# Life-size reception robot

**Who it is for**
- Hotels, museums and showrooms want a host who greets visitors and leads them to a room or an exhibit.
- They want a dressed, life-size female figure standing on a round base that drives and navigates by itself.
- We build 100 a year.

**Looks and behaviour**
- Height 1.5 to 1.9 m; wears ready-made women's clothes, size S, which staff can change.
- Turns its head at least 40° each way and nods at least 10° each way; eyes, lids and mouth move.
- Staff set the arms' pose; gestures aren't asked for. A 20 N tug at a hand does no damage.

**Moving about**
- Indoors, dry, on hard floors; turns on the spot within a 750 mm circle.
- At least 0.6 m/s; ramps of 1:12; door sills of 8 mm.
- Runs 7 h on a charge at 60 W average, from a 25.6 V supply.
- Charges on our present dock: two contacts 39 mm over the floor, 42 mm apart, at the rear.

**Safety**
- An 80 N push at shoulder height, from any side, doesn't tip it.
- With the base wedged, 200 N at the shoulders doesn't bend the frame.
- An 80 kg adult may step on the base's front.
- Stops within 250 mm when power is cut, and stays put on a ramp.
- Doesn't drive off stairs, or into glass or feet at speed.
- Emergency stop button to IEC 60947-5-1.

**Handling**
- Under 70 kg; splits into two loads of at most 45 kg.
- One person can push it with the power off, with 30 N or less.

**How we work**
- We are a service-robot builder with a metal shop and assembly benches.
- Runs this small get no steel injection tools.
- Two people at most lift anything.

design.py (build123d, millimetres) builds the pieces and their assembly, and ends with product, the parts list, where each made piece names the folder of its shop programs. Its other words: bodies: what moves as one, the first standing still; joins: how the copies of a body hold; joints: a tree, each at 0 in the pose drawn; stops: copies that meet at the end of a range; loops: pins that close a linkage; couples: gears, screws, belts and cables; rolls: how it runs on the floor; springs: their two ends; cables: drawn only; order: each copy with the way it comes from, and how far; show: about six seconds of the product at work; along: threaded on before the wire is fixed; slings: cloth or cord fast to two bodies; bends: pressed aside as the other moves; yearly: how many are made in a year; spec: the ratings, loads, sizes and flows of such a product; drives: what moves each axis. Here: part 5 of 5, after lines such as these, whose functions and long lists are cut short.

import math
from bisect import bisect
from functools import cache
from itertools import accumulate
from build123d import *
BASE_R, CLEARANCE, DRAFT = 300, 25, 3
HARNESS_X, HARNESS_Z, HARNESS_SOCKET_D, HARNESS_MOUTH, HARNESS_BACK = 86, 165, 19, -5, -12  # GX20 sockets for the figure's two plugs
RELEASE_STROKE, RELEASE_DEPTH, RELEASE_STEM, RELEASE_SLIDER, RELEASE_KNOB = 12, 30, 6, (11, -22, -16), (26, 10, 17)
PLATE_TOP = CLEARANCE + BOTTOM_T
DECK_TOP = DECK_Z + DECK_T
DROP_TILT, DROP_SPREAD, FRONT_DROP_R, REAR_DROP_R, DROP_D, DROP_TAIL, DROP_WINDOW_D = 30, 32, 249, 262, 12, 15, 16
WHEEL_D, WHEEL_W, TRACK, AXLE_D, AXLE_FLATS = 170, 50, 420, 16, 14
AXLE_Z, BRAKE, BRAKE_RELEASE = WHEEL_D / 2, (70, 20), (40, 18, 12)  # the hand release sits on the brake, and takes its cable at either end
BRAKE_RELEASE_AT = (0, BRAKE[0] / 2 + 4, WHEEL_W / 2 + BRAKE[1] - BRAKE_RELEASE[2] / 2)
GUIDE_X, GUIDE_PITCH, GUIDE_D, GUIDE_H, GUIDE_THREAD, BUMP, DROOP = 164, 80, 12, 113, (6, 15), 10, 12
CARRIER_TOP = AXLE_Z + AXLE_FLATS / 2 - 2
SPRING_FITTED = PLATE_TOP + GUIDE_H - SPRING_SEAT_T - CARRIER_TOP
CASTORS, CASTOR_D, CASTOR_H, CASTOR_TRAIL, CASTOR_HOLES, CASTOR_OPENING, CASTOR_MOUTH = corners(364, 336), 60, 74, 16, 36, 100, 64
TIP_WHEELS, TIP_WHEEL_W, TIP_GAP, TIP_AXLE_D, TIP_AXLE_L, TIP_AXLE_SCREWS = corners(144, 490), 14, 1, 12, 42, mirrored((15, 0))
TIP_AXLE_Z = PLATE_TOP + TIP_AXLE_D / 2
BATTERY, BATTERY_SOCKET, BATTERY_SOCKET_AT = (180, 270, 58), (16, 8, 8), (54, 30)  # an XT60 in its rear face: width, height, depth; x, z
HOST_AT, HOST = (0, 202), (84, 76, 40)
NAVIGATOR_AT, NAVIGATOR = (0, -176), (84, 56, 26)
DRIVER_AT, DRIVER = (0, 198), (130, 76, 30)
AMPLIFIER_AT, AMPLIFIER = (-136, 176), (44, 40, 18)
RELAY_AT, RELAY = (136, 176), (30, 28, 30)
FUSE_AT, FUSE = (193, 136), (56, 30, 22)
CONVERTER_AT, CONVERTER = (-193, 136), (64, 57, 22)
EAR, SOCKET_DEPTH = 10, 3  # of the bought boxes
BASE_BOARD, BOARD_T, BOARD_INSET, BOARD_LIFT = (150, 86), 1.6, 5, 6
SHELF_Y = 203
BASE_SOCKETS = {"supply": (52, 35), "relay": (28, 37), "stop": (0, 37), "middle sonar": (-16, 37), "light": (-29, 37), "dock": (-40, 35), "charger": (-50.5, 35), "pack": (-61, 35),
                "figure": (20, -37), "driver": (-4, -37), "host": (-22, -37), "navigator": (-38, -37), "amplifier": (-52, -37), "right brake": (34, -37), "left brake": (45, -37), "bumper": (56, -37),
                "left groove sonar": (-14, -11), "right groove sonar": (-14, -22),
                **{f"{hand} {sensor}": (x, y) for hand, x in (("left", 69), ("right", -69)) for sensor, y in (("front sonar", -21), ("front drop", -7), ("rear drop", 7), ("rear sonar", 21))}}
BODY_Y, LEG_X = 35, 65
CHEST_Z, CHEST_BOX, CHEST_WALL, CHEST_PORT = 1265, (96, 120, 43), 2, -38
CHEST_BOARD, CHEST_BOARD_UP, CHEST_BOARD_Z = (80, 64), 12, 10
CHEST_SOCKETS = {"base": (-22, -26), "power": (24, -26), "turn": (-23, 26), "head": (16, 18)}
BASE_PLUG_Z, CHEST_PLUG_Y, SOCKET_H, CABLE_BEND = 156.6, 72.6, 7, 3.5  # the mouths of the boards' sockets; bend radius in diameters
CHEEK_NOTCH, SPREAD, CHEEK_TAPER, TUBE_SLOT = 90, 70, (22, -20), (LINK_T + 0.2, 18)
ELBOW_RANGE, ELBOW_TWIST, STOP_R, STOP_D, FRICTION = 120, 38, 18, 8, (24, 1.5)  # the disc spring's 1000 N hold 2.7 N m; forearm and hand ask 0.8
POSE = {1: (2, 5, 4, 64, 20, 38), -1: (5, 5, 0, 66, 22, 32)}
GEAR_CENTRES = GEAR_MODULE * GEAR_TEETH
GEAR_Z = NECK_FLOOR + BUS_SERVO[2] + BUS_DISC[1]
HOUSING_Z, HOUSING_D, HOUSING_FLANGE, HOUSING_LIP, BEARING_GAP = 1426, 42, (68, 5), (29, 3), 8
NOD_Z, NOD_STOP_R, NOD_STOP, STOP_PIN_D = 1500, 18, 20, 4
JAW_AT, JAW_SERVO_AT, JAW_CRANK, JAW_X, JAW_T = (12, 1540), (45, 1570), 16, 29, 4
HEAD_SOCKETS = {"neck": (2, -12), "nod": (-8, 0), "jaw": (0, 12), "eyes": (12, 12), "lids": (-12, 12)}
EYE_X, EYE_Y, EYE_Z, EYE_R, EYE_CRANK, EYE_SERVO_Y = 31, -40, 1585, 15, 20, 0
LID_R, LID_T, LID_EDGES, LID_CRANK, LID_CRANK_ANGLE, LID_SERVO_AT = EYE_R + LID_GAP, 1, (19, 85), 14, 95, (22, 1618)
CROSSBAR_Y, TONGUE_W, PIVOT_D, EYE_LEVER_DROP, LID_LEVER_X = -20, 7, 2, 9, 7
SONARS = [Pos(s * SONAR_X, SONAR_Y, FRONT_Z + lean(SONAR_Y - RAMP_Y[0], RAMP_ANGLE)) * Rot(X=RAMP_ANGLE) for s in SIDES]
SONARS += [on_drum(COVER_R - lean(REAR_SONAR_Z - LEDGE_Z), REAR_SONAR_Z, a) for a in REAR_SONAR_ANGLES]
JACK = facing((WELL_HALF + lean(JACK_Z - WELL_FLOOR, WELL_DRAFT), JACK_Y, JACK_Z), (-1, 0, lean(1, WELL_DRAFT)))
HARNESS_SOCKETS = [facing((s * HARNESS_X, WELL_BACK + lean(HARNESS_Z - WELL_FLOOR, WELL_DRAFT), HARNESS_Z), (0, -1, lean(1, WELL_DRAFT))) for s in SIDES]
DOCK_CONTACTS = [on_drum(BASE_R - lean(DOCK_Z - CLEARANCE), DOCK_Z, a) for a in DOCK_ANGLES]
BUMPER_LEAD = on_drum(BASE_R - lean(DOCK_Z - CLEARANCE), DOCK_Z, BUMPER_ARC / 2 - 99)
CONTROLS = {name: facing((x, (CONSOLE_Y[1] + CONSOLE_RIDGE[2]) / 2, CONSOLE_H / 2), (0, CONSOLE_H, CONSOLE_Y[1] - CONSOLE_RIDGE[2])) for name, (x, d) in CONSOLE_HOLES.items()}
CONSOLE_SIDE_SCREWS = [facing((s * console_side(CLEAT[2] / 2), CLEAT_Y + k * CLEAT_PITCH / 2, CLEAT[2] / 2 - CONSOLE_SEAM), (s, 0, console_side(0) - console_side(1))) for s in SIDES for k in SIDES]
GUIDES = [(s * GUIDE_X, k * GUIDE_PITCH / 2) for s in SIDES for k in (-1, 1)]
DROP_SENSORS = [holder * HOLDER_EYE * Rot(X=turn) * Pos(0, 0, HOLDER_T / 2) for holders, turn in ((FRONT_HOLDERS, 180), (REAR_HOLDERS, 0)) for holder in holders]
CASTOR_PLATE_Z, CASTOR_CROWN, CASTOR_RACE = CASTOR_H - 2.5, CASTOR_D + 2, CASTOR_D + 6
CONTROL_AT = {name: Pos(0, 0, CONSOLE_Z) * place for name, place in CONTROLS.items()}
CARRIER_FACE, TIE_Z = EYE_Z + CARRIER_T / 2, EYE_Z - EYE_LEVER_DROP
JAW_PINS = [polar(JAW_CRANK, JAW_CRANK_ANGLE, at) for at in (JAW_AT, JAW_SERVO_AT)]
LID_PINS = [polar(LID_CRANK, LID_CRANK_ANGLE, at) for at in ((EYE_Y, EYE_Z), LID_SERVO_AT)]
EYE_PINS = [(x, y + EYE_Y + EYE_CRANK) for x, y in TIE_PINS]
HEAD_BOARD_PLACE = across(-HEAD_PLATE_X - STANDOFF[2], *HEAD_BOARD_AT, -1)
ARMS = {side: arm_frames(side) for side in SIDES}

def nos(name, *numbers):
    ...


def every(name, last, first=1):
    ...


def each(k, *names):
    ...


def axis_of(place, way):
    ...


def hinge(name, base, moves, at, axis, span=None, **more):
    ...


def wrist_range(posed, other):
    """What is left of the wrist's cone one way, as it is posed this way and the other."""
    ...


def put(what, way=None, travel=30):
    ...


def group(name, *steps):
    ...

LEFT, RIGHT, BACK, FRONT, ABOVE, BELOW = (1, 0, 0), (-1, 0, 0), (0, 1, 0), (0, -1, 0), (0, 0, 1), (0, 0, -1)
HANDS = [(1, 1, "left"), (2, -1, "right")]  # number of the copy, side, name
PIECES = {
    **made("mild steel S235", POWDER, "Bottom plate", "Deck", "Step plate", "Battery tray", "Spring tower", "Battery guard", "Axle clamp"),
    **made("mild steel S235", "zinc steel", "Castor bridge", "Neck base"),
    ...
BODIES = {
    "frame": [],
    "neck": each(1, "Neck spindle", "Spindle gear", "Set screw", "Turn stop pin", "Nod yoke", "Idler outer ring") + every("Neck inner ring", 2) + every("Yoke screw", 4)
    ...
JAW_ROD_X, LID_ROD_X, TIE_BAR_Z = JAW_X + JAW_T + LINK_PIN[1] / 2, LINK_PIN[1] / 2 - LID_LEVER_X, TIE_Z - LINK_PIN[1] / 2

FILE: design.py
# Servo shafts, rods and eyeballs have no range here, as they go only as far as the axis that they follow
JOINTS = [
    hinge("neck turn", "frame", "neck", (0, BODY_Y, NOD_Z - 45), ABOVE, (-45, 45)),
    hinge("turn servo", "frame", "turn gear", (GEAR_CENTRES, BODY_Y, GEAR_Z), ABOVE),
    hinge("neck nod", "neck", "head", (0, BODY_Y, NOD_Z), LEFT, (-15, 15)),
    hinge("jaw", "head", "jaw", (0, *JAW_AT), LEFT, (0, 15)),
    hinge("jaw rod", "jaw", "jaw rod", (JAW_ROD_X, *JAW_PINS[0]), LEFT),
    hinge("jaw servo", "head", "jaw crank", (JAW_X, *JAW_SERVO_AT), LEFT),
    hinge("eyelids", "head", "lids", (0, EYE_Y, EYE_Z), LEFT, (0, 45)),
    hinge("lid rod", "lids", "lid rod", (LID_ROD_X, *LID_PINS[0]), LEFT),
    hinge("lid servo", "head", "lid crank", (-LID_LEVER_X, *LID_SERVO_AT), LEFT),
    hinge("eyes", "head", "eye crank", (0, EYE_SERVO_Y, TIE_Z), ABOVE, (-25, 25), after={"neck turn": 0, "neck nod": 0}),  # they turn at any place of the neck
    hinge("tie bar", "eye crank", "tie bar", (*EYE_PINS[2], TIE_BAR_Z), ABOVE),
    {"name": "brake release", "type": "slide", "on": "frame", "moves": "release knob", "at": tuple(CONTROL_AT["release"].position), "axis": axis_of(CONTROL_AT["release"], ABOVE),
     "range": (0, RELEASE_STROKE), "holds_by": each(1, "Release housing", "Release knob")},
]
LOOPS = [{"between": ["jaw rod", "jaw crank"], "at": (JAW_ROD_X, *JAW_PINS[1]), "axis": LEFT}, {"between": ["lid rod", "lid crank"], "at": (LID_ROD_X, *LID_PINS[1]), "axis": LEFT}]
DRIVES = [
    {"joint": "neck turn", "by": ["Bus servo-1", "Servo disc-1"], "rated": 1, "peak": 2.9, "speed": 60},
    {"joint": "neck nod", "by": ["Servo disc-2", "Bus servo-2"], "rated": 1, "peak": 2.9, "speed": 40},
    {"joint": "jaw", "by": ["Jaw servo-1", "Jaw horn-1"], "rated": 0.35, "peak": 1.07, "speed": 90},
    {"joint": "eyes", "by": ["Micro servo-1", "Eye horn-1"], "rated": 0.07, "peak": 0.2, "speed": 150},
    {"joint": "eyelids", "by": ["Micro servo-2", "Lid horn-1"], "rated": 0.07, "peak": 0.2, "speed": 300},
]
JOINS = [
    *[[standoff, "Board shelf-1", "press"] for standoff in every("Standoff", 4)], *[[standoff, "Right head plate-1", "press"] for standoff in every("Standoff", 6, 5)],
    *[[clip, seat, "glue"] for clip, seat in zip(every("Cable clip", 8), every("Spring tower", 2) + 4 * ["Bottom plate-1"] + every("Spring tower", 2))],
    *[[fitting, "Top cover-1", "snap"] for fitting in every("Sonar", 5) + ["Service jack-1"]],
    ["Groove sonar-1", "Sonar pod-1", "snap"], ["Groove sonar-2", "Right sonar pod-1", "snap"],
    *[[piece, "Lower shell-1", "glue"] for piece in every("Groove wall", 2) + each(1, "Light ring", "Bumper strip")],
    *[[pad, "Battery guard-1", "glue"] for pad in every("Battery pad", 2)], ["Well mat-1", "Top cover-1", "glue"],
    # The skeleton is MIG welded in a jig, the arms TIG welded.
    *[["Spine-1", piece, "weld"] for piece in each(1, "Pelvis", "Shoulder bar", "Chest plate")], ["Camera post-1", "Shoulder bar-1", "weld"],
    *[[nut, "Shoulder bar-1", "crimp"] for nut in every("Rivet nut", 2)],
    *[[insert, "Chest box-1", "press"] for insert in every("Hatch insert", 4)],  # knurled, and melted in
    ["Body front-1", "Spine-1", "glue"], ["Body front-1", "Body back-1", "glue"], ["Camera socket-1", "Camera post-1", "glue"],
    *[[f"Neck {race} ring-{k}", seat, "press"] for k in (1, 2) for race, seat in (("outer", "Neck housing-1"), ("inner", "Neck spindle-1"))],
    ["Turn stop pin-1", "Spindle gear-1", "press"], ["Nod stop nut-1", "Left head plate-1", "press"], ["Nod stop nut-2", "Right head plate-1", "press"],
    ["Idler outer ring-1", "Nod yoke-1", "press"], *[[bush, "Neck spindle-1", "glue"] for bush in every("Cable bush", 2)], ["Pivot pin-3", "Eyelids-1", "glue"],
    *[[f"Pivot bush-{k}", "Eye carrier-1" if k < 3 else "Lid bracket-1", "glue"] for k in range(1, 5)],
    # The face skin is cast round its magnets, each primed and on a patch of mesh. The eighth, in the lower lip, goes with the jaw.
    *[[magnet, "Face skin-1", "overmould"] for magnet in every("Skin magnet", 7)], *[[*each(k, "Skin magnet", "Socket magnet"), "magnet"] for k in range(1, 9)],
    *[[magnet, "Skull-1", "glue"] for magnet in every("Socket magnet", 7)], ["Socket magnet-8", "Jaw-1", "glue"],
    # The neck skin is stretched on and the wig is on tape; they and the face skin peel off.
    # Brows and lashes are rooted hair by hair with a needle
    ["Neck skin-1", "Neck liner-1", "press"], ["Wig-1", "Skull cap-1", "glue"],
    *[[hair, "Face skin-1", "sew"] for hair in each(1, "Left brow", "Right brow", "Left lashes", "Right lashes")],
    ["Skirt front-1", "Skirt back-1", "sew"], ["Skirt front-1", "Sash-1", "sew"], ["Skirt back-1", "Sash-1", "sew"], ["Sash-1", "Body front-1", "tie"],
    # The top hangs on the shoulders and is shut by ties of its own
    ["Bodice-1", "Neck skin-1", "rests"], ["Collar band-1", "Bodice-1", "sew"], ["Collar camera-1", "Camera socket-1", "snap"],
]
# The jaw stretches the skin, of Shore 00-30, which asks about 0.25 N m with the mouth wide open
STOPS, SPRINGS, WHEELS, SLINGS, BENDS = [], [], [], [], [["Face skin-1", "Jaw-1"], ["Face skin-1", "Skin magnet-8"]]

for k, (x, y) in enumerate(CASTORS, 1):
    BODIES |= {f"castor {k} fork": [f"Castor fork-{k}"], f"castor {k} wheel": [f"Castor wheel-{k}"]}
    JOINTS += [hinge(f"castor {k} swivel", "frame", f"castor {k} fork", (x, y, CASTOR_PLATE_Z - 7), ABOVE),
               hinge(f"castor {k} roll", f"castor {k} fork", f"castor {k} wheel", (x, y + CASTOR_TRAIL, CASTOR_D / 2), LEFT)]
    JOINS += [[nut, f"Castor bridge-{k}", "press"] for nut in every("Castor nut", 4 * k, 4 * k - 3)]
    WHEELS += [[f"castor {k} roll", f"Castor wheel-{k}"]]

for k, (x, y) in enumerate(TIP_WHEELS, 1):
    BODIES[f"tip wheel {k}"] = [f"Tip wheel-{k}"]
    JOINTS += [hinge(f"tip wheel {k}", "frame", f"tip wheel {k}", (x, y, TIP_AXLE_Z), LEFT)]

STOPS += [{"joint": "brake release", "at": at, "between": each(1, "Release knob", "Release housing")} for at in (0, RELEASE_STROKE)]

for k, side, hand in HANDS:
    pair, arm, (bend, droop, curl) = (2 * k - 1, 2 * k), ARMS[side], POSE[side][3:]
    BODIES |= {
        f"{hand} carrier": each(k, "Axle carrier", "Axle clamp", "Hub stator") + nos("Guide bush", *pair) + nos("Axle screw", *pair),
        f"{hand} wheel": [f"Hub wheel-{k}"],
        f"{hand} upper arm": each(k, "Outer cheek", "Inner cheek", "Upper arm tube", "Upper lug", "Arm pad front", "Arm pad back", "Elbow bolt", "Friction washer", "Elbow washer", "Disc spring", "Elbow nut")
        + every("Cheek screw", 3 * k, 3 * k - 2) + every("Cheek spring", 3 * k, 3 * k - 2),
        f"{hand} forearm": each(k, "Forearm lug", "Elbow stop pin", "Forearm tube", "Wrist stud") + nos("Forearm pad", *pair),
        f"{hand} hand": nos("Palm core", *pair) + nos("Palm screw", *pair) + [f"{hand.title()} hand-1"],
        f"{hand} eye": each(k, "Eyeball", "Iris", "Pivot pin") + [f"Link pin-{4 + k}"],
    }
    # The right hand lies over the left, so the right arm is raised first.
    clear = {"right shoulder.turn": 90} if side > 0 else {}
    raised = clear | {f"{hand} shoulder.turn": 45}
    # The cheek springs' 975 N hold 7 N m against the arm's 2.3; the palm screws are set to 0.5 against the hand's 0.1.
    # The balls have no stop about their stems: their turn is the range of use
    JOINTS += [
        {"name": f"{hand} suspension", "type": "slide", "on": "frame", "moves": f"{hand} carrier", "at": (side * GUIDE_X, 0, AXLE_Z), "axis": ABOVE, "range": (-DROOP, BUMP)},
        hinge(f"{hand} wheel", f"{hand} carrier", f"{hand} wheel", (side * TRACK / 2, 0, AXLE_Z), LEFT),
        {"name": f"{hand} shoulder", "type": "ball", "on": "frame", "moves": f"{hand} upper arm", "at": tuple(arm["shoulder"].position), "axis": RIGHT,
         "range": {"turn": (0, 90), "tilt": (-10, 10), "lean": sorted((-10 * side, SPREAD * side))}, "after": clear, "holds_by": each(k, "Shoulder ball", "Inner cheek")},
        hinge(f"{hand} elbow", f"{hand} upper arm", f"{hand} forearm", arm["elbow"].position, axis_of(arm["elbow"], RIGHT), (-bend, ELBOW_RANGE - bend),
              after=raised, holds_by=each(k, "Friction washer", "Forearm lug")),
        {"name": f"{hand} wrist", "type": "ball", "on": f"{hand} forearm", "moves": f"{hand} hand", "at": tuple(arm["wrist"].position), "axis": axis_of(arm["wrist"], BELOW),
         "range": {"turn": (-45, 45), "tilt": wrist_range(-droop, curl), "lean": wrist_range(side * curl, droop)}, "after": raised, "holds_by": [f"Wrist stud-{k}", f"Palm core-{2 * k}"]},
    ]
    JOINTS += [hinge(f"{hand} eye", "head", f"{hand} eye", (side * EYE_X, EYE_Y, EYE_Z), ABOVE)]
    LOOPS += [{"between": ["tie bar", f"{hand} eye"], "at": (*EYE_PINS[k - 1], TIE_BAR_Z), "axis": ABOVE}]
    DRIVES += [{"joint": f"{hand} wheel", "by": each(k, "Hub stator", "Hub wheel"), "rated": 5, "peak": 12, "speed": 405, "brake": True}]
    WHEELS += [[f"{hand} wheel", f"Hub wheel-{k}"]]
    STOPS += [{"joint": f"{hand} suspension", "at": at, "between": each(2 * k, "Guide bush", stop)} for at, stop in ((BUMP, "Spring guide"), (-DROOP, "Buffer"))]
    STOPS += [{"joint": f"{hand} elbow", "at": at, "between": each(k, "Elbow stop pin", "Upper lug")} for at in (-bend, ELBOW_RANGE - bend)]
    SPRINGS += [{"copy": f"Wheel spring-{n}", "from": ["frame", (*GUIDES[n - 1], CARRIER_TOP + SPRING_FITTED)], "to": [f"{hand} carrier", (*GUIDES[n - 1], CARRIER_TOP)]} for n in pair]
    SLINGS += [[f"{hand.title()} sleeve-1", "frame", f"{hand} upper arm"]]
    BENDS += [[sleeve, piece] for sleeve in each(1, "Left sleeve", "Right sleeve")[k - 1:] for piece in BODIES[f"{hand} forearm"] + BODIES[f"{hand} hand"]]
    BENDS += [[f"{hand.title()} cuff-1", piece] for piece in BODIES[f"{hand} hand"]]
    JOINS += [[*each(k, a, b), how] for a, b, how in (
        ("Speaker", "Speaker grille", "glue"), ("Leg tube", "Foot flange", "weld"), ("Ankle gusset", "Foot flange", "weld"), ("Ankle gusset", "Leg tube", "weld"),
        ("Leg front", "Leg tube", "glue"), ("Leg back", "Leg front", "glue"), ("Foot", "Leg tube", "glue"), ("Shoe", "Foot", "glue"),
        ("Outer cheek", "Upper arm tube", "weld"), ("Upper lug", "Upper arm tube", "weld"), ("Forearm lug", "Forearm tube", "weld"), ("Wrist stud", "Forearm tube", "weld"),
        ("Elbow stop pin", "Forearm lug", "press"), ("Arm pad front", "Upper arm tube", "glue"), ("Arm pad back", "Arm pad front", "glue"),
        ("Iris", "Eyeball", "glue"), ("Pivot pin", "Eyeball", "glue"))]
    JOINS += [[f"Speaker grille-{k}", "Top cover-1", "snap"], [f"Leg tube-{k}", "Pelvis-1", "weld"], [f"Shoulder plug-{k}", "Shoulder bar-1", "weld"], [f"Small outer ring-{k}", "Jaw-1", "glue"],
              [f"{hand.title()} sleeve-1", "Bodice-1", "sew"], [f"{hand.title()} cuff-1", f"{hand.title()} sleeve-1", "sew"]]
    for n in pair:
        JOINS += [[f"Guide bush-{n}", f"Axle carrier-{k}", "glue"], [f"Buffer-{n}", "Bottom plate-1", "rests"],
                  [f"Forearm pad-{n}", f"Forearm tube-{k}", "glue"], [f"{hand.title()} hand-1", f"Palm core-{n}", "snap"]]


def castor_steps(k):
    return [group(f"castor {k}", put(f"Castor bridge-{k}"), put(every("Castor nut", 4 * k, 4 * k - 3), ABOVE),
                  put(each(k, "Castor plate", "Castor fork", "Castor wheel"), BELOW, 50), put(every("Castor screw", 4 * k, 4 * k - 3), BELOW, 70)),
            put(f"@castor {k}", ABOVE, 70)]


def wheel_steps(k, side, hand):
    pair = (2 * k - 1, 2 * k)
    return [group(f"{hand} wheel unit", put(f"Axle carrier-{k}"), put(nos("Guide bush", *pair), ABOVE, 60),
                  put(each(k, "Hub stator", "Hub wheel"), ABOVE), put(f"Axle clamp-{k}", ABOVE), put(nos("Axle screw", *pair), ABOVE)),
            put(f"@{hand} wheel unit", ABOVE, 120), put(nos("Wheel spring", *pair), ABOVE, 70), put(nos("Spring guide", *pair), ABOVE, 40),
            put(f"Spring tower-{k}", ABOVE, 120), put(nos("Guide screw", 3 + 2 * k, 4 + 2 * k), ABOVE)]


def tip_wheel_steps(k):
    return [group(f"tip wheel {k}", put(f"Tip wheel-{k}"), put(f"Tip axle-{k}", LEFT, 40)), put(f"@tip wheel {k}", ABOVE, 50)]


def arm_steps(k, side, hand):
    arm, pair = ARMS[side], (2 * k - 1, 2 * k)
    inward = axis_of(arm["elbow"], (-side, 0, 0))

    def way(frame, local):
        return axis_of(arm[frame], local)

    return [group(f"{hand} forearm", put(f"Forearm tube-{k}"), put(f"Forearm lug-{k}", way("fore", ABOVE)), put(f"Wrist stud-{k}", way("fore", BELOW)), put(f"Elbow stop pin-{k}", inward),
                  put(f"Palm core-{pair[0]}", way("hand", LEFT)), put(f"Palm core-{pair[1]}", way("hand", RIGHT)),
                  put(f"Palm screw-{pair[0]}", way("hand", LEFT)), put(f"Palm screw-{pair[1]}", way("hand", RIGHT)), put(f"{hand.title()} hand-1", way("hand", BELOW), 60),
                  put(f"Forearm pad-{pair[0]}", way("fore", FRONT)), put(f"Forearm pad-{pair[1]}", way("fore", BACK))),
            group(f"{hand} arm", put(f"Upper arm tube-{k}"), put(f"Outer cheek-{k}", way("upper", ABOVE)), put(f"Upper lug-{k}", way("upper", BELOW)),
                  put(f"Shoulder ball-{k}", way("upper", (-side, 0, 0))), put(f"Inner cheek-{k}", (-side, 0, 0)),
                  *[put(every(piece, 3 * k, 3 * k - 2), way("upper", (side, 0, 0)), 45) for piece in ("Cheek spring", "Cheek screw")],
                  put(f"Elbow bolt-{k}", way("elbow", (side, 0, 0))),
                  *[put(piece, inward) for piece in (f"Friction washer-{k}", f"@{hand} forearm", *each(k, "Elbow washer", "Disc spring", "Elbow nut"))]),
            put(f"@{hand} arm", FRONT, 250), put(f"Shoulder bolt-{k}", (side, 0, 0), 60),
            put(f"Arm pad front-{k}", way("upper", (0, -side, 0)), 45), put(f"Arm pad back-{k}", way("upper", (0, side, 0)), 45)]


def both_sides(name, count, first=1):
    """Pieces from the left, and as many from the right."""
    return [put(every(name, first + count - 1, first), LEFT), put(every(name, first + 2 * count - 1, first + count), RIGHT)]


# The harness is drawn through the skeleton before the foam goes on, and gets its plugs afterwards.
# For service the dressed figure lifts off after two plugs and the eight flange screws, and the cover after six screws more.
# The neck's cable is threaded through the neck drive on the bench, and its contacts then go into their plugs. Its lower end is drawn into the
# open chest box as the drive goes in; its upper end hangs out behind the neck until the head is on.
# The head comes off after the skull cap, one plug and the seven screws in the neck's sides, then the liner and the neck drive after two screws each.
ORDER = [
    put("Bottom plate-1"), *[step for k in range(1, 5) for step in castor_steps(k)], put(every("Bridge screw", 16), ABOVE),
    *[step for k in range(1, 5) for step in tip_wheel_steps(k)], put(every("Tip axle screw", 8), BELOW), put(every("Glide", 2), BELOW), put(every("Glide screw", 2), BELOW),
    put(every("Guide rod", 4), ABOVE), put(every("Guide screw", 4), BELOW), put(every("Buffer", 4), ABOVE, 120),
    *[step for unit in HANDS for step in wheel_steps(*unit)], put(every("Tower screw", 8), ABOVE),
    put(every("Wheel arch", 2), ABOVE, 150), put(every("Arch screw", 4), ABOVE), put(every("Cable clip", 6), ABOVE),
    put(every("Deck post", 6) + every("Shell post", 8), ABOVE), put(every("Post screw", 6) + every("Shell screw", 8), BELOW),
    put(each(1, "Host computer", "Navigation computer"), ABOVE), put(every("Computer screw", 4), ABOVE, 50),
    group("guard", put("Battery guard-1"), put(every("Battery pad", 2), BELOW, 70)),
    group("tray", put("Battery tray-1"), put("Battery-1", ABOVE), put("@guard", ABOVE, 70), put(every("Guard screw", 4), ABOVE, 70)),
    put("@tray", BELOW, 70), put(every("Tray screw", 4), BELOW),
    group("lidar", put("Lidar riser-1"), put("Lidar-1", ABOVE), put(every("Lidar screw", 4), BELOW, 45)), put("@lidar", ABOVE, 60), put(every("Bay screw", 4), ABOVE),
    group("shell", put("Lower shell-1"), put("Light ring-1", ABOVE, 40), put(every("Groove wall", 2), ABOVE), put(every("Dock contact", 2), BACK),
          put("Bumper strip-1", FRONT, 60), put(each(1, "Sonar pod", "Right sonar pod"), ABOVE), put(every("Pod screw", 4), BELOW), put(every("Groove sonar", 2), FRONT),
          *[put(f"Contact screw-{k}", axis_of(place, BELOW)) for k, place in enumerate(DOCK_CONTACTS, 1)]),
    put("@shell", ABOVE, 160), put(every("Shell screw", 16, 9), ABOVE),
    *[group(f"drop sensor {k}", put(f"Sensor holder-{k}"), put(f"Drop sensor-{k}", axis_of(place, ABOVE)), put(f"Sensor nut-{k}", axis_of(place, BELOW), 6))
      for k, place in enumerate(DROP_SENSORS, 1)],
    group("step", put("Step plate-1"), put("@drop sensor 1", BELOW), put("@drop sensor 2", BELOW), put(every("Holder screw", 4), BELOW)),
    group("deck", put("Deck-1"), put(every("Step post", 4), ABOVE), put(every("Step post screw", 4), BELOW), put("@step", ABOVE), put(every("Step screw", 4), ABOVE),
          put("@drop sensor 3", ABOVE), put("@drop sensor 4", ABOVE), put(every("Holder screw", 8, 5), ABOVE)),
    put("@deck", ABOVE, 80), put(every("Post screw", 12, 7), ABOVE), put(every("Cable clip", 8, 7), ABOVE),
    put(each(1, "Motor driver", "Amplifier", "Drive relay", "Main fuse", "Servo converter"), ABOVE), put(every("Unit screw", 10), ABOVE),
    group("shelf", put("Board shelf-1"), put(every("Standoff", 4), BELOW, 50), put("Base board-1", ABOVE), put(every("Board screw", 4), ABOVE)),
    put("@shelf", ABOVE, 50), put(every("Shelf screw", 4), ABOVE),
    group("console", put("Console-1"), put(each(1, "Stop button", "Power switch", "Charge socket"), axis_of(CONTROLS["stop"], ABOVE), 45),
          put(each(1, "Release housing", "Release knob"), axis_of(CONTROLS["release"], ABOVE), 45),
          *[{"put": [nut], "path": [tuple(Vector(axis_of(CONTROLS["stop"], BELOW)) * run), (0, 0, -70)]} for nut, run in (("Button nut-1", 37), ("Switch nut-1", 29), ("Socket nut-1", 13), ("Release nut-1", 29))]),
    group("cover", put("Top cover-1"), put("Console floor-1", ABOVE), put(every("Console cleat", 2), ABOVE), put(every("Cleat screw", 4), BELOW),
          put(every("Speaker grille", 2), ABOVE), put(every("Speaker", 2), BELOW),
          *[put(f"Sonar-{k}", axis_of(place, ABOVE)) for k, place in enumerate(SONARS, 1)], put("Service jack-1", axis_of(JACK, ABOVE)),
          put(each(1, "Figure socket", "USB socket"), axis_of(HARNESS_SOCKETS[0], ABOVE)), put(every("Harness nut", 2), axis_of(HARNESS_SOCKETS[0], BELOW))),
    put("@cover", ABOVE, 120), put(every("Cover screw", 6), ABOVE), put("Well mat-1", ABOVE, 110),
    put("@console", ABOVE), *[put(every("Console screw", k + 2, k + 1), axis_of(CONSOLE_SIDE_SCREWS[k], ABOVE)) for k in (0, 2)],

    group("skeleton", put("Pelvis-1"), put(every("Leg tube", 2), BELOW), put(every("Foot flange", 2), BELOW), put(every("Ankle gusset", 2), BACK),
          put("Spine-1", ABOVE), put("Shoulder bar-1", ABOVE), put("Shoulder plug-1", LEFT), put("Shoulder plug-2", RIGHT), put("Chest plate-1", BACK),
          put("Camera post-1", FRONT), put(every("Rivet nut", 2), ABOVE)),
    put("@skeleton", ABOVE, 200),
    *[step for k in (1, 2) for step in (group(f"foot {k}", put(f"Foot-{k}"), put(f"Shoe-{k}", (0, -0.6, -0.8), 80)), {"put": [f"@foot {k}"], "path": [(0, 0, 110), (0, -80, 0)]})],
    put(every("Flange screw", 8), ABOVE, 200), put(every("Tube grommet", 3), BACK, 15), put("Camera socket-1", FRONT),
    group("chest box", put("Chest box-1"), put(every("Hatch insert", 4), BACK)), put("@chest box", BACK), put(every("Chest screw", 4), BACK, 50),
    put("Chest board-1", BACK, 50), put(every("Chest board screw", 4), BACK, 50),

    group("eyelids", put("Lid bracket-1"), *both_sides("Pivot bush", 1, 3), put("Eyelids-1", FRONT), put("Pivot pin-3", LEFT, 70)),
    group("eyes", put("Eye carrier-1"), put(every("Pivot bush", 2), ABOVE), put("Micro servo-1", ABOVE), put(every("Small screw", 2), ABOVE), put("Eye horn-1", BELOW),
          put(every("Eyeball", 2), FRONT, 40), put(every("Iris", 2), FRONT), put(every("Pivot pin", 2), ABOVE), put("Tie bar-1", BELOW), put(every("Link pin", 7, 5), BELOW),
          put("@eyelids", ABOVE), put(every("Small screw", 4, 3), ABOVE), put("Lid rod-1", ABOVE), put("Link pin-3", LEFT, 8)),
    group("jaw", put("Jaw-1"), put("Socket magnet-8", FRONT), put(each(1, "Small outer ring", "Small inner ring"), LEFT), put(each(2, "Small outer ring", "Small inner ring"), RIGHT)),
    group("left plate", put("Left head plate-1"), put("Nod stop nut-1", RIGHT), put(["Jaw servo-1", "Jaw horn-1"], LEFT, 40), put(every("Jaw servo screw", 4), LEFT), put(every("Jaw servo nut", 4), RIGHT)),
    group("head", put("Right head plate-1"), put(["Nod stop nut-2", *every("Standoff", 6, 5)], LEFT), put("Micro servo-2", RIGHT), put(every("Lid servo screw", 2), RIGHT), put("Lid horn-1", LEFT),
          put(every("Head spacer", 4), LEFT), put(every("Spacer screw", 6, 4), RIGHT), put(each(2, "Bus servo", "Servo disc"), LEFT), put(every("Servo screw", 12, 9), RIGHT),
          put("@eyes", LEFT, 60), put(every("Carrier screw", 4, 3), RIGHT), put("Link pin-4", LEFT),
          put("@left plate", LEFT), put(every("Spacer screw", 3) + every("Servo screw", 8, 5) + every("Carrier screw", 2), LEFT),
          put("@jaw", FRONT, 60), put(every("Jaw sleeve", 2), FRONT, 20), *both_sides("Jaw screw", 1), put("Jaw rod-1", LEFT), put(every("Link pin", 2), LEFT),
          put("Head board-1", RIGHT), put(every("Head board screw", 2), RIGHT)),
    group("yoke", put("Nod yoke-1"), put(each(1, "Idler outer ring", "Idler inner ring"), RIGHT)),
    # The upper bearing is pressed onto the spindle first, by its inner ring. As both go into the housing, a forked shim under the neck plate drives
    # its outer ring, and a stepped tube anvil backs the housing and, through its lip, the lower inner ring: no pressing force passes the balls.
    group("spindle and bearing", put("Neck spindle-1"), put(each(2, "Neck outer ring", "Neck inner ring"), BELOW, 70)),
    group("spindle", put("Neck housing-1"), put(each(1, "Neck outer ring", "Neck inner ring"), ABOVE), put("Bearing spacer-1", ABOVE),
          put("@spindle and bearing", ABOVE, 70), put("Spindle gear-1", BELOW, 40), put("Set screw-1", BACK), put("Turn stop pin-1", RIGHT), put("Cable bush-1", ABOVE), put("Cable bush-2", BELOW)),
    group("neck drive", put("Neck base-1"), put("Neck grommet-1", ABOVE), put(each(1, "Bus servo", "Servo disc"), ABOVE), put(every("Neck pillar", 4), ABOVE),
          put(every("Servo screw", 4) + every("Pillar screw", 4), BELOW), put("Servo gear-1", ABOVE), put(every("Gear screw", 4), ABOVE),
          put("@spindle", ABOVE, 50), put(every("Pillar screw", 8, 5), ABOVE, 50), put("@yoke", ABOVE), put(every("Yoke screw", 4), ABOVE, 70)),

    put(every("Leg front", 2), FRONT, 60), put(every("Leg back", 2), BACK, 30), put("Body front-1", FRONT, 100), put("Body back-1", BACK, 100),
    put("@neck drive", ABOVE, 70), put(every("Neck screw", 2), ABOVE, 160), put("Chest hatch-1", BACK), put(every("Hatch screw", 4), BACK),
    put("Neck liner-1", ABOVE, 120), put(every("Liner screw", 2), ABOVE, 100), put("Neck skin-1", ABOVE, 170),
    {"put": ["@head"], "path": [(-2.5, 0, 0), (0, 0, 80)]}, put("Idler screw-1", RIGHT, 45), put(every("Disc screw", 4), LEFT, 40),
    put("Nod stop screw-1", LEFT, 40), put("Nod stop screw-2", RIGHT, 40),
    *[step for unit in HANDS for step in arm_steps(*unit)],
    group("skull", put("Skull-1"), put(every("Socket magnet", 7), FRONT)), group("face", put("Face skin-1"), put(every("Skin magnet", 8), BACK, 80)),
    put("@skull", FRONT, 120), *both_sides("Skull screw", 2), put("Skull cap-1", BACK, 90), put(every("Skull screw", 6, 5), BACK, 45),
    put("@face", FRONT, 110), put(each(1, "Left brow", "Right brow", "Left lashes", "Right lashes"), FRONT),
    {"put": each(1, "Skirt front", "Skirt back", "Sash"), "in_place": "tied"},
    {"put": each(1, "Bodice", "Collar band", "Left sleeve", "Right sleeve", "Left cuff", "Right cuff"), "in_place": "tied"},
    put("Collar camera-1", FRONT, 50), put("Wig-1", (0, 0.6, 0.8), 300),
]


def cable(d, finish, *way, body=lambda point: "frame", bend=CABLE_BEND):
    """A cable along straight runs, with a bend of so many diameters at each corner."""
    way = [Vector(point) for point in way]
    runs = [(b - a).normalized() for a, b in zip(way, way[1:])]
    through = [(way[0], runs[0])]
    for corner, before, after in zip(way[1:], runs, runs[1:]):
        reach = bend * d * math.tan(math.radians(before.get_angle(after)) / 2)
        through += [(corner - before * reach, before), (corner + after * reach, after)]
    through += [(way[-1], runs[-1])]
    return {"d": d, "finish": finish, "through": [[body(point), tuple(point), tuple(run)] for point, run in through]}


def ribbon(d, finishes, *way, **more):
    """Single cores that lie side by side."""
    return [cable(d, finish, *[(x + (k - (len(finishes) - 1) / 2) * d, y, z) for x, y, z in way], bend=2 * CABLE_BEND, **more) for k, finish in enumerate(finishes)]


def servo_lead(*way):
    """A hobby servo's three cores, side by side in the head."""
    way, apart = [Vector(point) for point in way], [Vector(1, 1, 0)] * len(way)
    for end, inward in ((0, 1), (-1, -2)):
        apart[end] = apart[end] - apart[end].project_to_line(way[inward] - way[end])
    return [cable(1, f"{colour} rubber", *[point + k * step for point, step in zip(way, apart)], body=up_the_neck, bend=2 * CABLE_BEND)
            for k, colour in ((-1, "brown"), (0, "red"), (1, "orange"))]


def base_socket(name, dx=0):
    x, y = BASE_SOCKETS[name]
    return x + dx, SHELF_Y + y, BASE_PLUG_Z


def chest_socket(name):
    x, z = CHEST_SOCKETS[name]
    return -x, CHEST_PLUG_Y, CHEST_Z + CHEST_BOARD_UP + z


def head_socket(name):
    return tuple((HEAD_BOARD_PLACE * Pos(*HEAD_SOCKETS[name], BOARD_T + SOCKET_H)).position)


def terminal(at, size, way, dx):
    """In the front (way -1) or the back of a unit on the deck."""
    return at[0] + dx, at[1] + way * (size[1] / 2 - SOCKET_DEPTH), DECK_TOP + size[2] / 2


def port(at, size, side, dy):
    """In the left or the right end of a computer."""
    return at[0] + side * (size[0] / 2 - SOCKET_DEPTH), at[1] + dy, PLATE_TOP + size[2] / 2


def pole(sign):
    return BATTERY_SOCKET_AT[0] + sign * BATTERY_SOCKET[0] / 4, BATTERY[1] / 2 - BATTERY_SOCKET[2], CLEARANCE + BATTERY_SOCKET_AT[1]


def tail(place, z, x=0):
    """On a fitting's axis, or so far to the left of it."""
    return tuple((Pos(x, 0, 0) * place * Pos(0, 0, z)).position)


def brake_release(side):
    return side * (TRACK / 2 + BRAKE_RELEASE_AT[2]), BRAKE_RELEASE[0] / 2, AXLE_Z + BRAKE_RELEASE_AT[1]


def on_side(side, *way):
    return [(side * x, y, z) for x, y, z in way]


def to_the_wheel(point):
    return "frame" if point.Y > GUIDE_PITCH / 2 else "left carrier" if point.X > 0 else "right carrier"


def up_the_neck(point):
    return "head" if point.Z > NOD_Z - 5 else "neck" if point.Z > HOUSING_Z else "frame"


RED, DARK, GREY, BLUE = "red rubber", "black rubber", "grey rubber", "blue rubber"
# 25.6 V, 20 Ah pack, 40 A at most. Its protection board watches cells, current and heat. An XT60 leads to a block of three fuses.
#   30 A, drives: the 40 A relay feeds the motor driver (2 x 15 A; one cable to each hub motor with its phases and encoder)
#     and the servo converter (12 V 10 A), whose cable goes through the figure socket and up the left leg to the chest board.
#     Chest board: a 4 A fuse each for the turn servo, the nod servo (2.7 A each at their peak) and the 6 V 3 A rail of the
#     jaw, eye and lid servos. All five at their peak take 6.9 A of the 12 V.
#     One cable of nine cores goes up the neck to the head board, where the nod servo and the face's three each have a socket.
#   7.5 A, electronics: power switch, base board. The board gives:
#     24 V through the stop button's first contact and the release knob's: the relay's coil and both wheel brakes (0.33 A each), each on its own output.
#       Stop button or power switch thus cut wheels, neck and face, and the brakes' springs close. The board reads the second contact.
#       The coils freewheel through a Zener, so the brakes close in 30 ms and stop the robot from 0.6 m/s, its limit, in 133. With the knob pulled no drive has power.
#     12 V 3 A: host with its camera, navigation computer with its lidar, 1.7 A; each on its own socket, the host's serial line in the same cable.
#     12 V 3 A: amplifier, light ring and the chest board's logic, which has RS-485 in the same cable, 1.7 A.
#     5 V 1 A: five sonars and four drop sensors, each on its own socket and input. The bumper strip has an input too.
#       The two groove sonars have sockets on the RS-485 pair.
#   7.5 A, charging at 29.6 V 3 A: charge socket and dock contacts each have a blocking diode and a sensing input on the base board,
#     so the dock contacts are dead off the dock, and the brakes stay on while a charger is there.
#   USB, 5 V 0.5 A: lidar from the navigation computer; collar camera and microphone from the host, through the USB socket and up the right leg.
# On the base board, only sockets of the same volts and pin-out take the same plug.
CABLES = [
    cable(4, RED, pole(1), (58, 149, 55), (72, 158, 61), (155, 93, 95), (178, 106, 113), terminal(FUSE_AT, FUSE, -1, -15)),  # battery to fuse
    cable(4, RED, terminal(FUSE_AT, FUSE, 1, -15), (178, 203, 113), (144, 205, 117), terminal(RELAY_AT, RELAY, 1, 8)),
    cable(4, RED, terminal(RELAY_AT, RELAY, 1, -8), (128, 195, 117), (84, 257, 117), (44, 247, 117), terminal(DRIVER_AT, DRIVER, 1, 44)),
    cable(4, DARK, pole(-1), (50, 145, 55), (45, 192, 76), (-20, 286, 92), (-44, 275, 117), terminal(DRIVER_AT, DRIVER, 1, -44)),  # battery to driver
    cable(4, RED, terminal(RELAY_AT, RELAY, 1, 0), (136, 204, 117), (93, 204, 162), (-58, 207, 165), (-205, 176, 113), terminal(CONVERTER_AT, CONVERTER, 1, -12)),
    cable(4, DARK, terminal(DRIVER_AT, DRIVER, 1, -12), (-12, 249, 117), (-81, 255, 156), (-193, 182, 113), terminal(CONVERTER_AT, CONVERTER, 1, 0)),
    cable(2.5, RED, terminal(FUSE_AT, FUSE, 1, 0), (193, 157, 113), (64, 230, 238), (64, 243, 241.5)),  # fuse to switch
    cable(2.5, RED, base_socket("supply", -2), (50, 238, 180), (56, 214, 180), (56, 214, 234), (56, 243, 241.5)),  # switch to board
    cable(2.5, DARK, base_socket("supply", 2), (54, 238, 170), (36, 262, 170), (36, 262, 117), terminal(DRIVER_AT, DRIVER, 1, 36)),
    cable(2, "green rubber", terminal(DRIVER_AT, DRIVER, 1, -30), (-30, 242, 117), (-30, 247, 105)),  # ground to the chassis, under a post's screw
    cable(4, DARK, base_socket("charger"), (-50.5, 238, 180), (-60, 206, 184), (-60, 206, 232), (-60, 258.4, 245.5)),
    cable(2.5, RED, (20.6, 294, 39), (20, 288, 39), (-15, 256, 84), (-41, 284, 94), (-54, 253, 171), (-42, 238, 164), base_socket("dock", -2)),
    cable(2.5, DARK, (-20.6, 294, 39), (-20, 288, 39), (-44, 251, 85), (-57, 282, 94), (-40, 262, 167), (-38, 238, 166), base_socket("dock", 2)),
    cable(2.5, RED, base_socket("pack", -2), (-63, 238, 166), (49, 202, 184), (208, 174, 113), terminal(FUSE_AT, FUSE, 1, 15)),
    cable(2.5, DARK, base_socket("pack", 2), (-59, 238, 166), (-51, 252, 167), (-36, 259, 117), terminal(DRIVER_AT, DRIVER, 1, -36)),
    cable(4, GREY, base_socket("stop"), (0, 240, 182), (0, 204, 182), (0, 204, 232), (0, 235.2, 239.6)),
    cable(3, GREY, base_socket("relay"), (28, 240, 169), (71, 187, 165), (142, 145, 117), terminal(RELAY_AT, RELAY, -1, 6)),
    cable(3, GREY, base_socket("driver"), (-4, 166, 170), (-26, 152, 170), (-26, 151, 117), terminal(DRIVER_AT, DRIVER, -1, -26)),
    cable(3, GREY, tail(CONTROL_AT["stop"], -38, 6), (6, 218, 238), (60, 222, 256), (95, 226, 246), tail(CONTROL_AT["release"], -RELEASE_DEPTH)),  # to the knob's contact
    cable(4, DARK, tail(CONTROL_AT["release"], -RELEASE_DEPTH, 4.5), (99.5, 206, 232), (99.5, 206, 186), (249, 90, 150), (249, 50, 124), brake_release(1), body=to_the_wheel, bend=6),  # Bowden cables
    cable(4, DARK, tail(CONTROL_AT["release"], -RELEASE_DEPTH, -4.5), (90.5, 200, 230), (86, 190, 190), (-120, 186, 188), (-249, 90, 150), (-249, 50, 124), brake_release(-1),
          body=to_the_wheel, bend=6),
    cable(3, GREY, base_socket("left brake"), (46, 166, 186), (149, 151, 172), (160, 68, 150), (158, 67, 88), (134, 66, 88), (134, 0, 89), (148, 0, 89), body=to_the_wheel),
    cable(3, GREY, base_socket("right brake"), (34, 163, 193), (-64, 166, 193), (-154, 155, 186), (-158, 67, 150), (-158, 67, 88), (-134, 66, 88), (-134, 0, 89), (-148, 0, 89),
          body=to_the_wheel),
    *ribbon(1.5, (RED, DARK), base_socket("bumper", -1), (55, 167, 181), (153, 166, 188), (169.5, 70, 140), (169.5, 70, 46), (138, 70, 42), (138, 40, 40), (138, -96, 40),
            (232, -100, 40), tail(BUMPER_LEAD, 0)),
    cable(3.5, GREY, base_socket("host"), (-22, 166, 171), (-42, 245, 166), (-76, 279, 93), (-86, 246, 89), (-86, 177, 52), port(HOST_AT, HOST, -1, -24)),
    cable(3, GREY, base_socket("navigator"), (-38, 166, 180), (-163, 155, 173), (-169.5, 70, 140), (-169.5, 70, 46), (-128, 70, 42), (-128, 40, 40), (-128, -108, 40),
          (-75, -166, 46), port(NAVIGATOR_AT, NAVIGATOR, -1, 10)),
    cable(3, GREY, base_socket("amplifier"), (-52, 166, 165), (-64, 173, 170), (-123, 213, 111), terminal(AMPLIFIER_AT, AMPLIFIER, 1, 13)),
    *ribbon(1.5, (RED, DARK), base_socket("light"), (-29, 240, 166), (-31, 258, 171), (-34, 288, 95), (-12, 257, 85), (-1, 261, 76), (0, 289, 61), (0, 295.6, 61)),
    cable(3, GREY, base_socket("middle sonar"), (-16, 240, 172), (0, 258, 172), (0, 262, 149), (0, 276.5, 149.3)),
    cable(3.5, BLUE, port(HOST_AT, HOST, 1, -24), (96, 178, 53), (96, -166, 46), port(NAVIGATOR_AT, NAVIGATOR, 1, 10)),  # Ethernet
    cable(3, BLUE, port(NAVIGATOR_AT, NAVIGATOR, 1, -10), (54, -186, 46), (54, -210, 46), (24, -218, 48), (0, -248, 59), (0, -248, 70)),  # lidar
    cable(3, BLUE, port(HOST_AT, HOST, -1, -16), (-66, 186, 53), (-147, 88, 84), (-154, 96, 110), (-149, 155, 111), terminal(AMPLIFIER_AT, AMPLIFIER, -1, -13)),  # audio
    cable(3, BLUE, port(HOST_AT, HOST, 1, -12), (69, 189, 52), (168, 90, 93), (161, 81, 157), (162, 23, 159), (166, -42, 156), (153.6, -42, 156.3)),  # service socket
    cable(3, DARK, terminal(AMPLIFIER_AT, AMPLIFIER, -1, -5), (-141, 153, 111), (-179, 5, 191), (-189, 5, 191)),  # right speaker
    cable(3, DARK, terminal(AMPLIFIER_AT, AMPLIFIER, -1, 3), (-133, 143, 111), (-94, 151, 126), (75, 160, 175), (124, 150, 183), (146, 129, 185), (179, 5, 191),
          (189, 5, 191)),  # left speaker
    cable(4.5, DARK, terminal(CONVERTER_AT, CONVERTER, 1, 16), (-177, 178, 113), (-87, 194, 163), (89, 176, 163), tail(HARNESS_SOCKETS[0], HARNESS_BACK, 3)),
    cable(4, GREY, base_socket("figure"), (20, 166, 175), (83, 176, 163), tail(HARNESS_SOCKETS[0], HARNESS_BACK, -3)),
    cable(3.5, BLUE, port(HOST_AT, HOST, -1, -8), (-93, 195, 54), (-96, 240, 89), (-106, 268, 85), (-110, 262, 107), (-86, 171, 164),
          tail(HARNESS_SOCKETS[1], HARNESS_BACK)),
    # The figure's own cables end in angled plugs, and pass under the skirt's hem
    cable(4.5, DARK, tail(HARNESS_SOCKETS[0], HARNESS_MOUTH, 3), (89, 131, 166), (89, 131, 114), (89, 92, 114), (67.3, 92, 164.5), (67.3, 31, 164.5), (65, 39, 912),
          (-3, 39, 912), (-2.3, 31, 1226), (-2.3, 91, 1226), (-24, 91, 1251), chest_socket("power")),
    cable(4, GREY, tail(HARNESS_SOCKETS[0], HARNESS_MOUTH, -3), (83, 131, 166), (83, 131, 114), (83, 92, 114), (62.5, 92, 165), (62.5, 31, 165), (65, 32, 918),
          (3, 32, 918), (2.4, 33, 1226), (2.4, 91, 1226), (22, 91, 1251), chest_socket("base")),
    cable(3.5, BLUE, tail(HARNESS_SOCKETS[1], HARNESS_MOUTH), (-86, 131, 166), (-86, 131, 114), (-86, 92, 114), (-65, 92, 165), (-65, 35, 165), (-65, 33, 915),
          (-4, 28, 915), (0, 27, 1229.7), (0, 91, 1229.7), (16, 91, 1290), (20, 70, 1315), (20, 67, 1335), (24, 15, 1335), (24, 2, 1352), (24, -21.5, 1352)),  # camera
    *ribbon(1.2, (DARK, RED, GREY), chest_socket("turn"), (23, 95, 1305), (16, 70, 1323), (29, 74.5, 1331), (39, 75, 1373), (40, 67.5, 1386)),
    cable(4, DARK, chest_socket("head"), (-16, 90, 1295), (14, 93, 1296), (13, 71, 1324), (0, 63, 1332), (0, 56, 1378), (0, 37, 1390), (0, 36, 1468), (0, 60, 1484), (-20, 62, 1523),
          (-50, 57, 1530), (-47, 54, 1557), head_socket("neck"), body=up_the_neck),
    cable(2.5, DARK, head_socket("nod"), (-43, 64, 1569), (-40, 70, 1540), (9, 68, 1530), (9, 60, 1510), (9, 47.5, 1510), body=up_the_neck),
    *servo_lead(head_socket("jaw"), (-42, 56, 1581), (-42, 56, 1596), (3, 56, 1596), (3, 56, 1580)),
    *servo_lead(head_socket("eyes"), (-42, 44, 1581), (-42, 52, 1602), (0, 52, 1602), (0, 16.9, 1600)),
    *servo_lead(head_socket("lids"), (-42, 68, 1581), (-40, 68, 1604), (-28, 56, 1618), (-28, 38.9, 1618)),
]
for k, side, hand in HANDS:
    CABLES += [
        cable(5, DARK, *on_side(side, terminal(DRIVER_AT, DRIVER, 1, 24), (24, 252, 117), (77, 253, 147), (129, 161, 135), (163, 68, 135), (167, 69, 86),
              (128, 63, 81), (128, 0, 83), (148, 0, 83)), body=to_the_wheel),  # motor
        cable(3, GREY, base_socket(f"{hand} groove sonar"), (*base_socket(f"{hand} groove sonar")[:2], 178), *on_side(side, (144, 157, 163), (158, 71, 148), (158, 72, 61),
              (133, 64, 50), (133, 40, 40), (133, -110, 40), (100, -209, 74), (100, -209, 86))),
        cable(3, GREY, *on_side(side, base_socket("left front sonar"), (69, 182, 175), (170, 132, 191), (170, 23, 156), (171, -22, 159), (171, -68, 175), (194, -69, 174))),
        cable(3, GREY, *on_side(side, base_socket("left front drop"), (69, 196, 173), (151, 145, 185), (167, 23, 155), (177, -100, 151), (116, -187, 133),
              tail(DROP_SENSORS[0], DROP_TAIL))),
        cable(3, GREY, *on_side(side, base_socket("left rear drop"), (69, 210, 165), (82, 210, 170), (128, 205, 133), tail(DROP_SENSORS[2], DROP_TAIL))),
        cable(3, GREY, *on_side(side, base_socket("left rear sonar"), (69, 224, 172), (154, 220, 149), (158.6, 226.5, 149.3))),
    ]

SHOW_AXES = ("roll", "neck turn", "neck nod", "eyes", "eyelids", "jaw")
SHOW = [{"light": True, "seconds": 0.2}] + [{"move": dict(zip(SHOW_AXES, pose)), "seconds": seconds} for seconds, *pose in (
    (1.3, 400, 0, 0, 0, 0, 0), (0.3, 400, 0, 0, -22, 0, 0), (0.6, 400, -25, 0, 0, 0, 0), (0.2, 400, -25, 0, 0, 45, 0), (0.2, 400, -25, 0, 0, 0, 0),
    (0.5, 400, -25, 12, 0, 15, 9), (0.5, 400, -25, -4, 0, 0, 0), (1, 400, 25, 0, 20, 0, 7), (1.2, 700, 0, 0, 0, 0, 0))]

product = {
    "name": "Reception android on a wheeled base",
    "yearly": 100,
    "pieces": PIECES, "bodies": BODIES, "joins": JOINS, "joints": JOINTS, "stops": STOPS, "loops": LOOPS, "drives": DRIVES,
    "springs": SPRINGS, "slings": SLINGS, "bends": BENDS, "cables": CABLES, "order": ORDER,
    "couples": [{"follows": "turn servo", "drive": "neck turn", "ratio": -1, "between": ["Servo gear-1", "Spindle gear-1"]}],
    "rolls": {"along": FRONT, "wheels": WHEELS},
    "show": SHOW,
    "spec": {"grams": 60000, "size": [2 * BASE_R, None, 1700], "volts": 25.6, "watts": 60, "run_hours": 7},
}
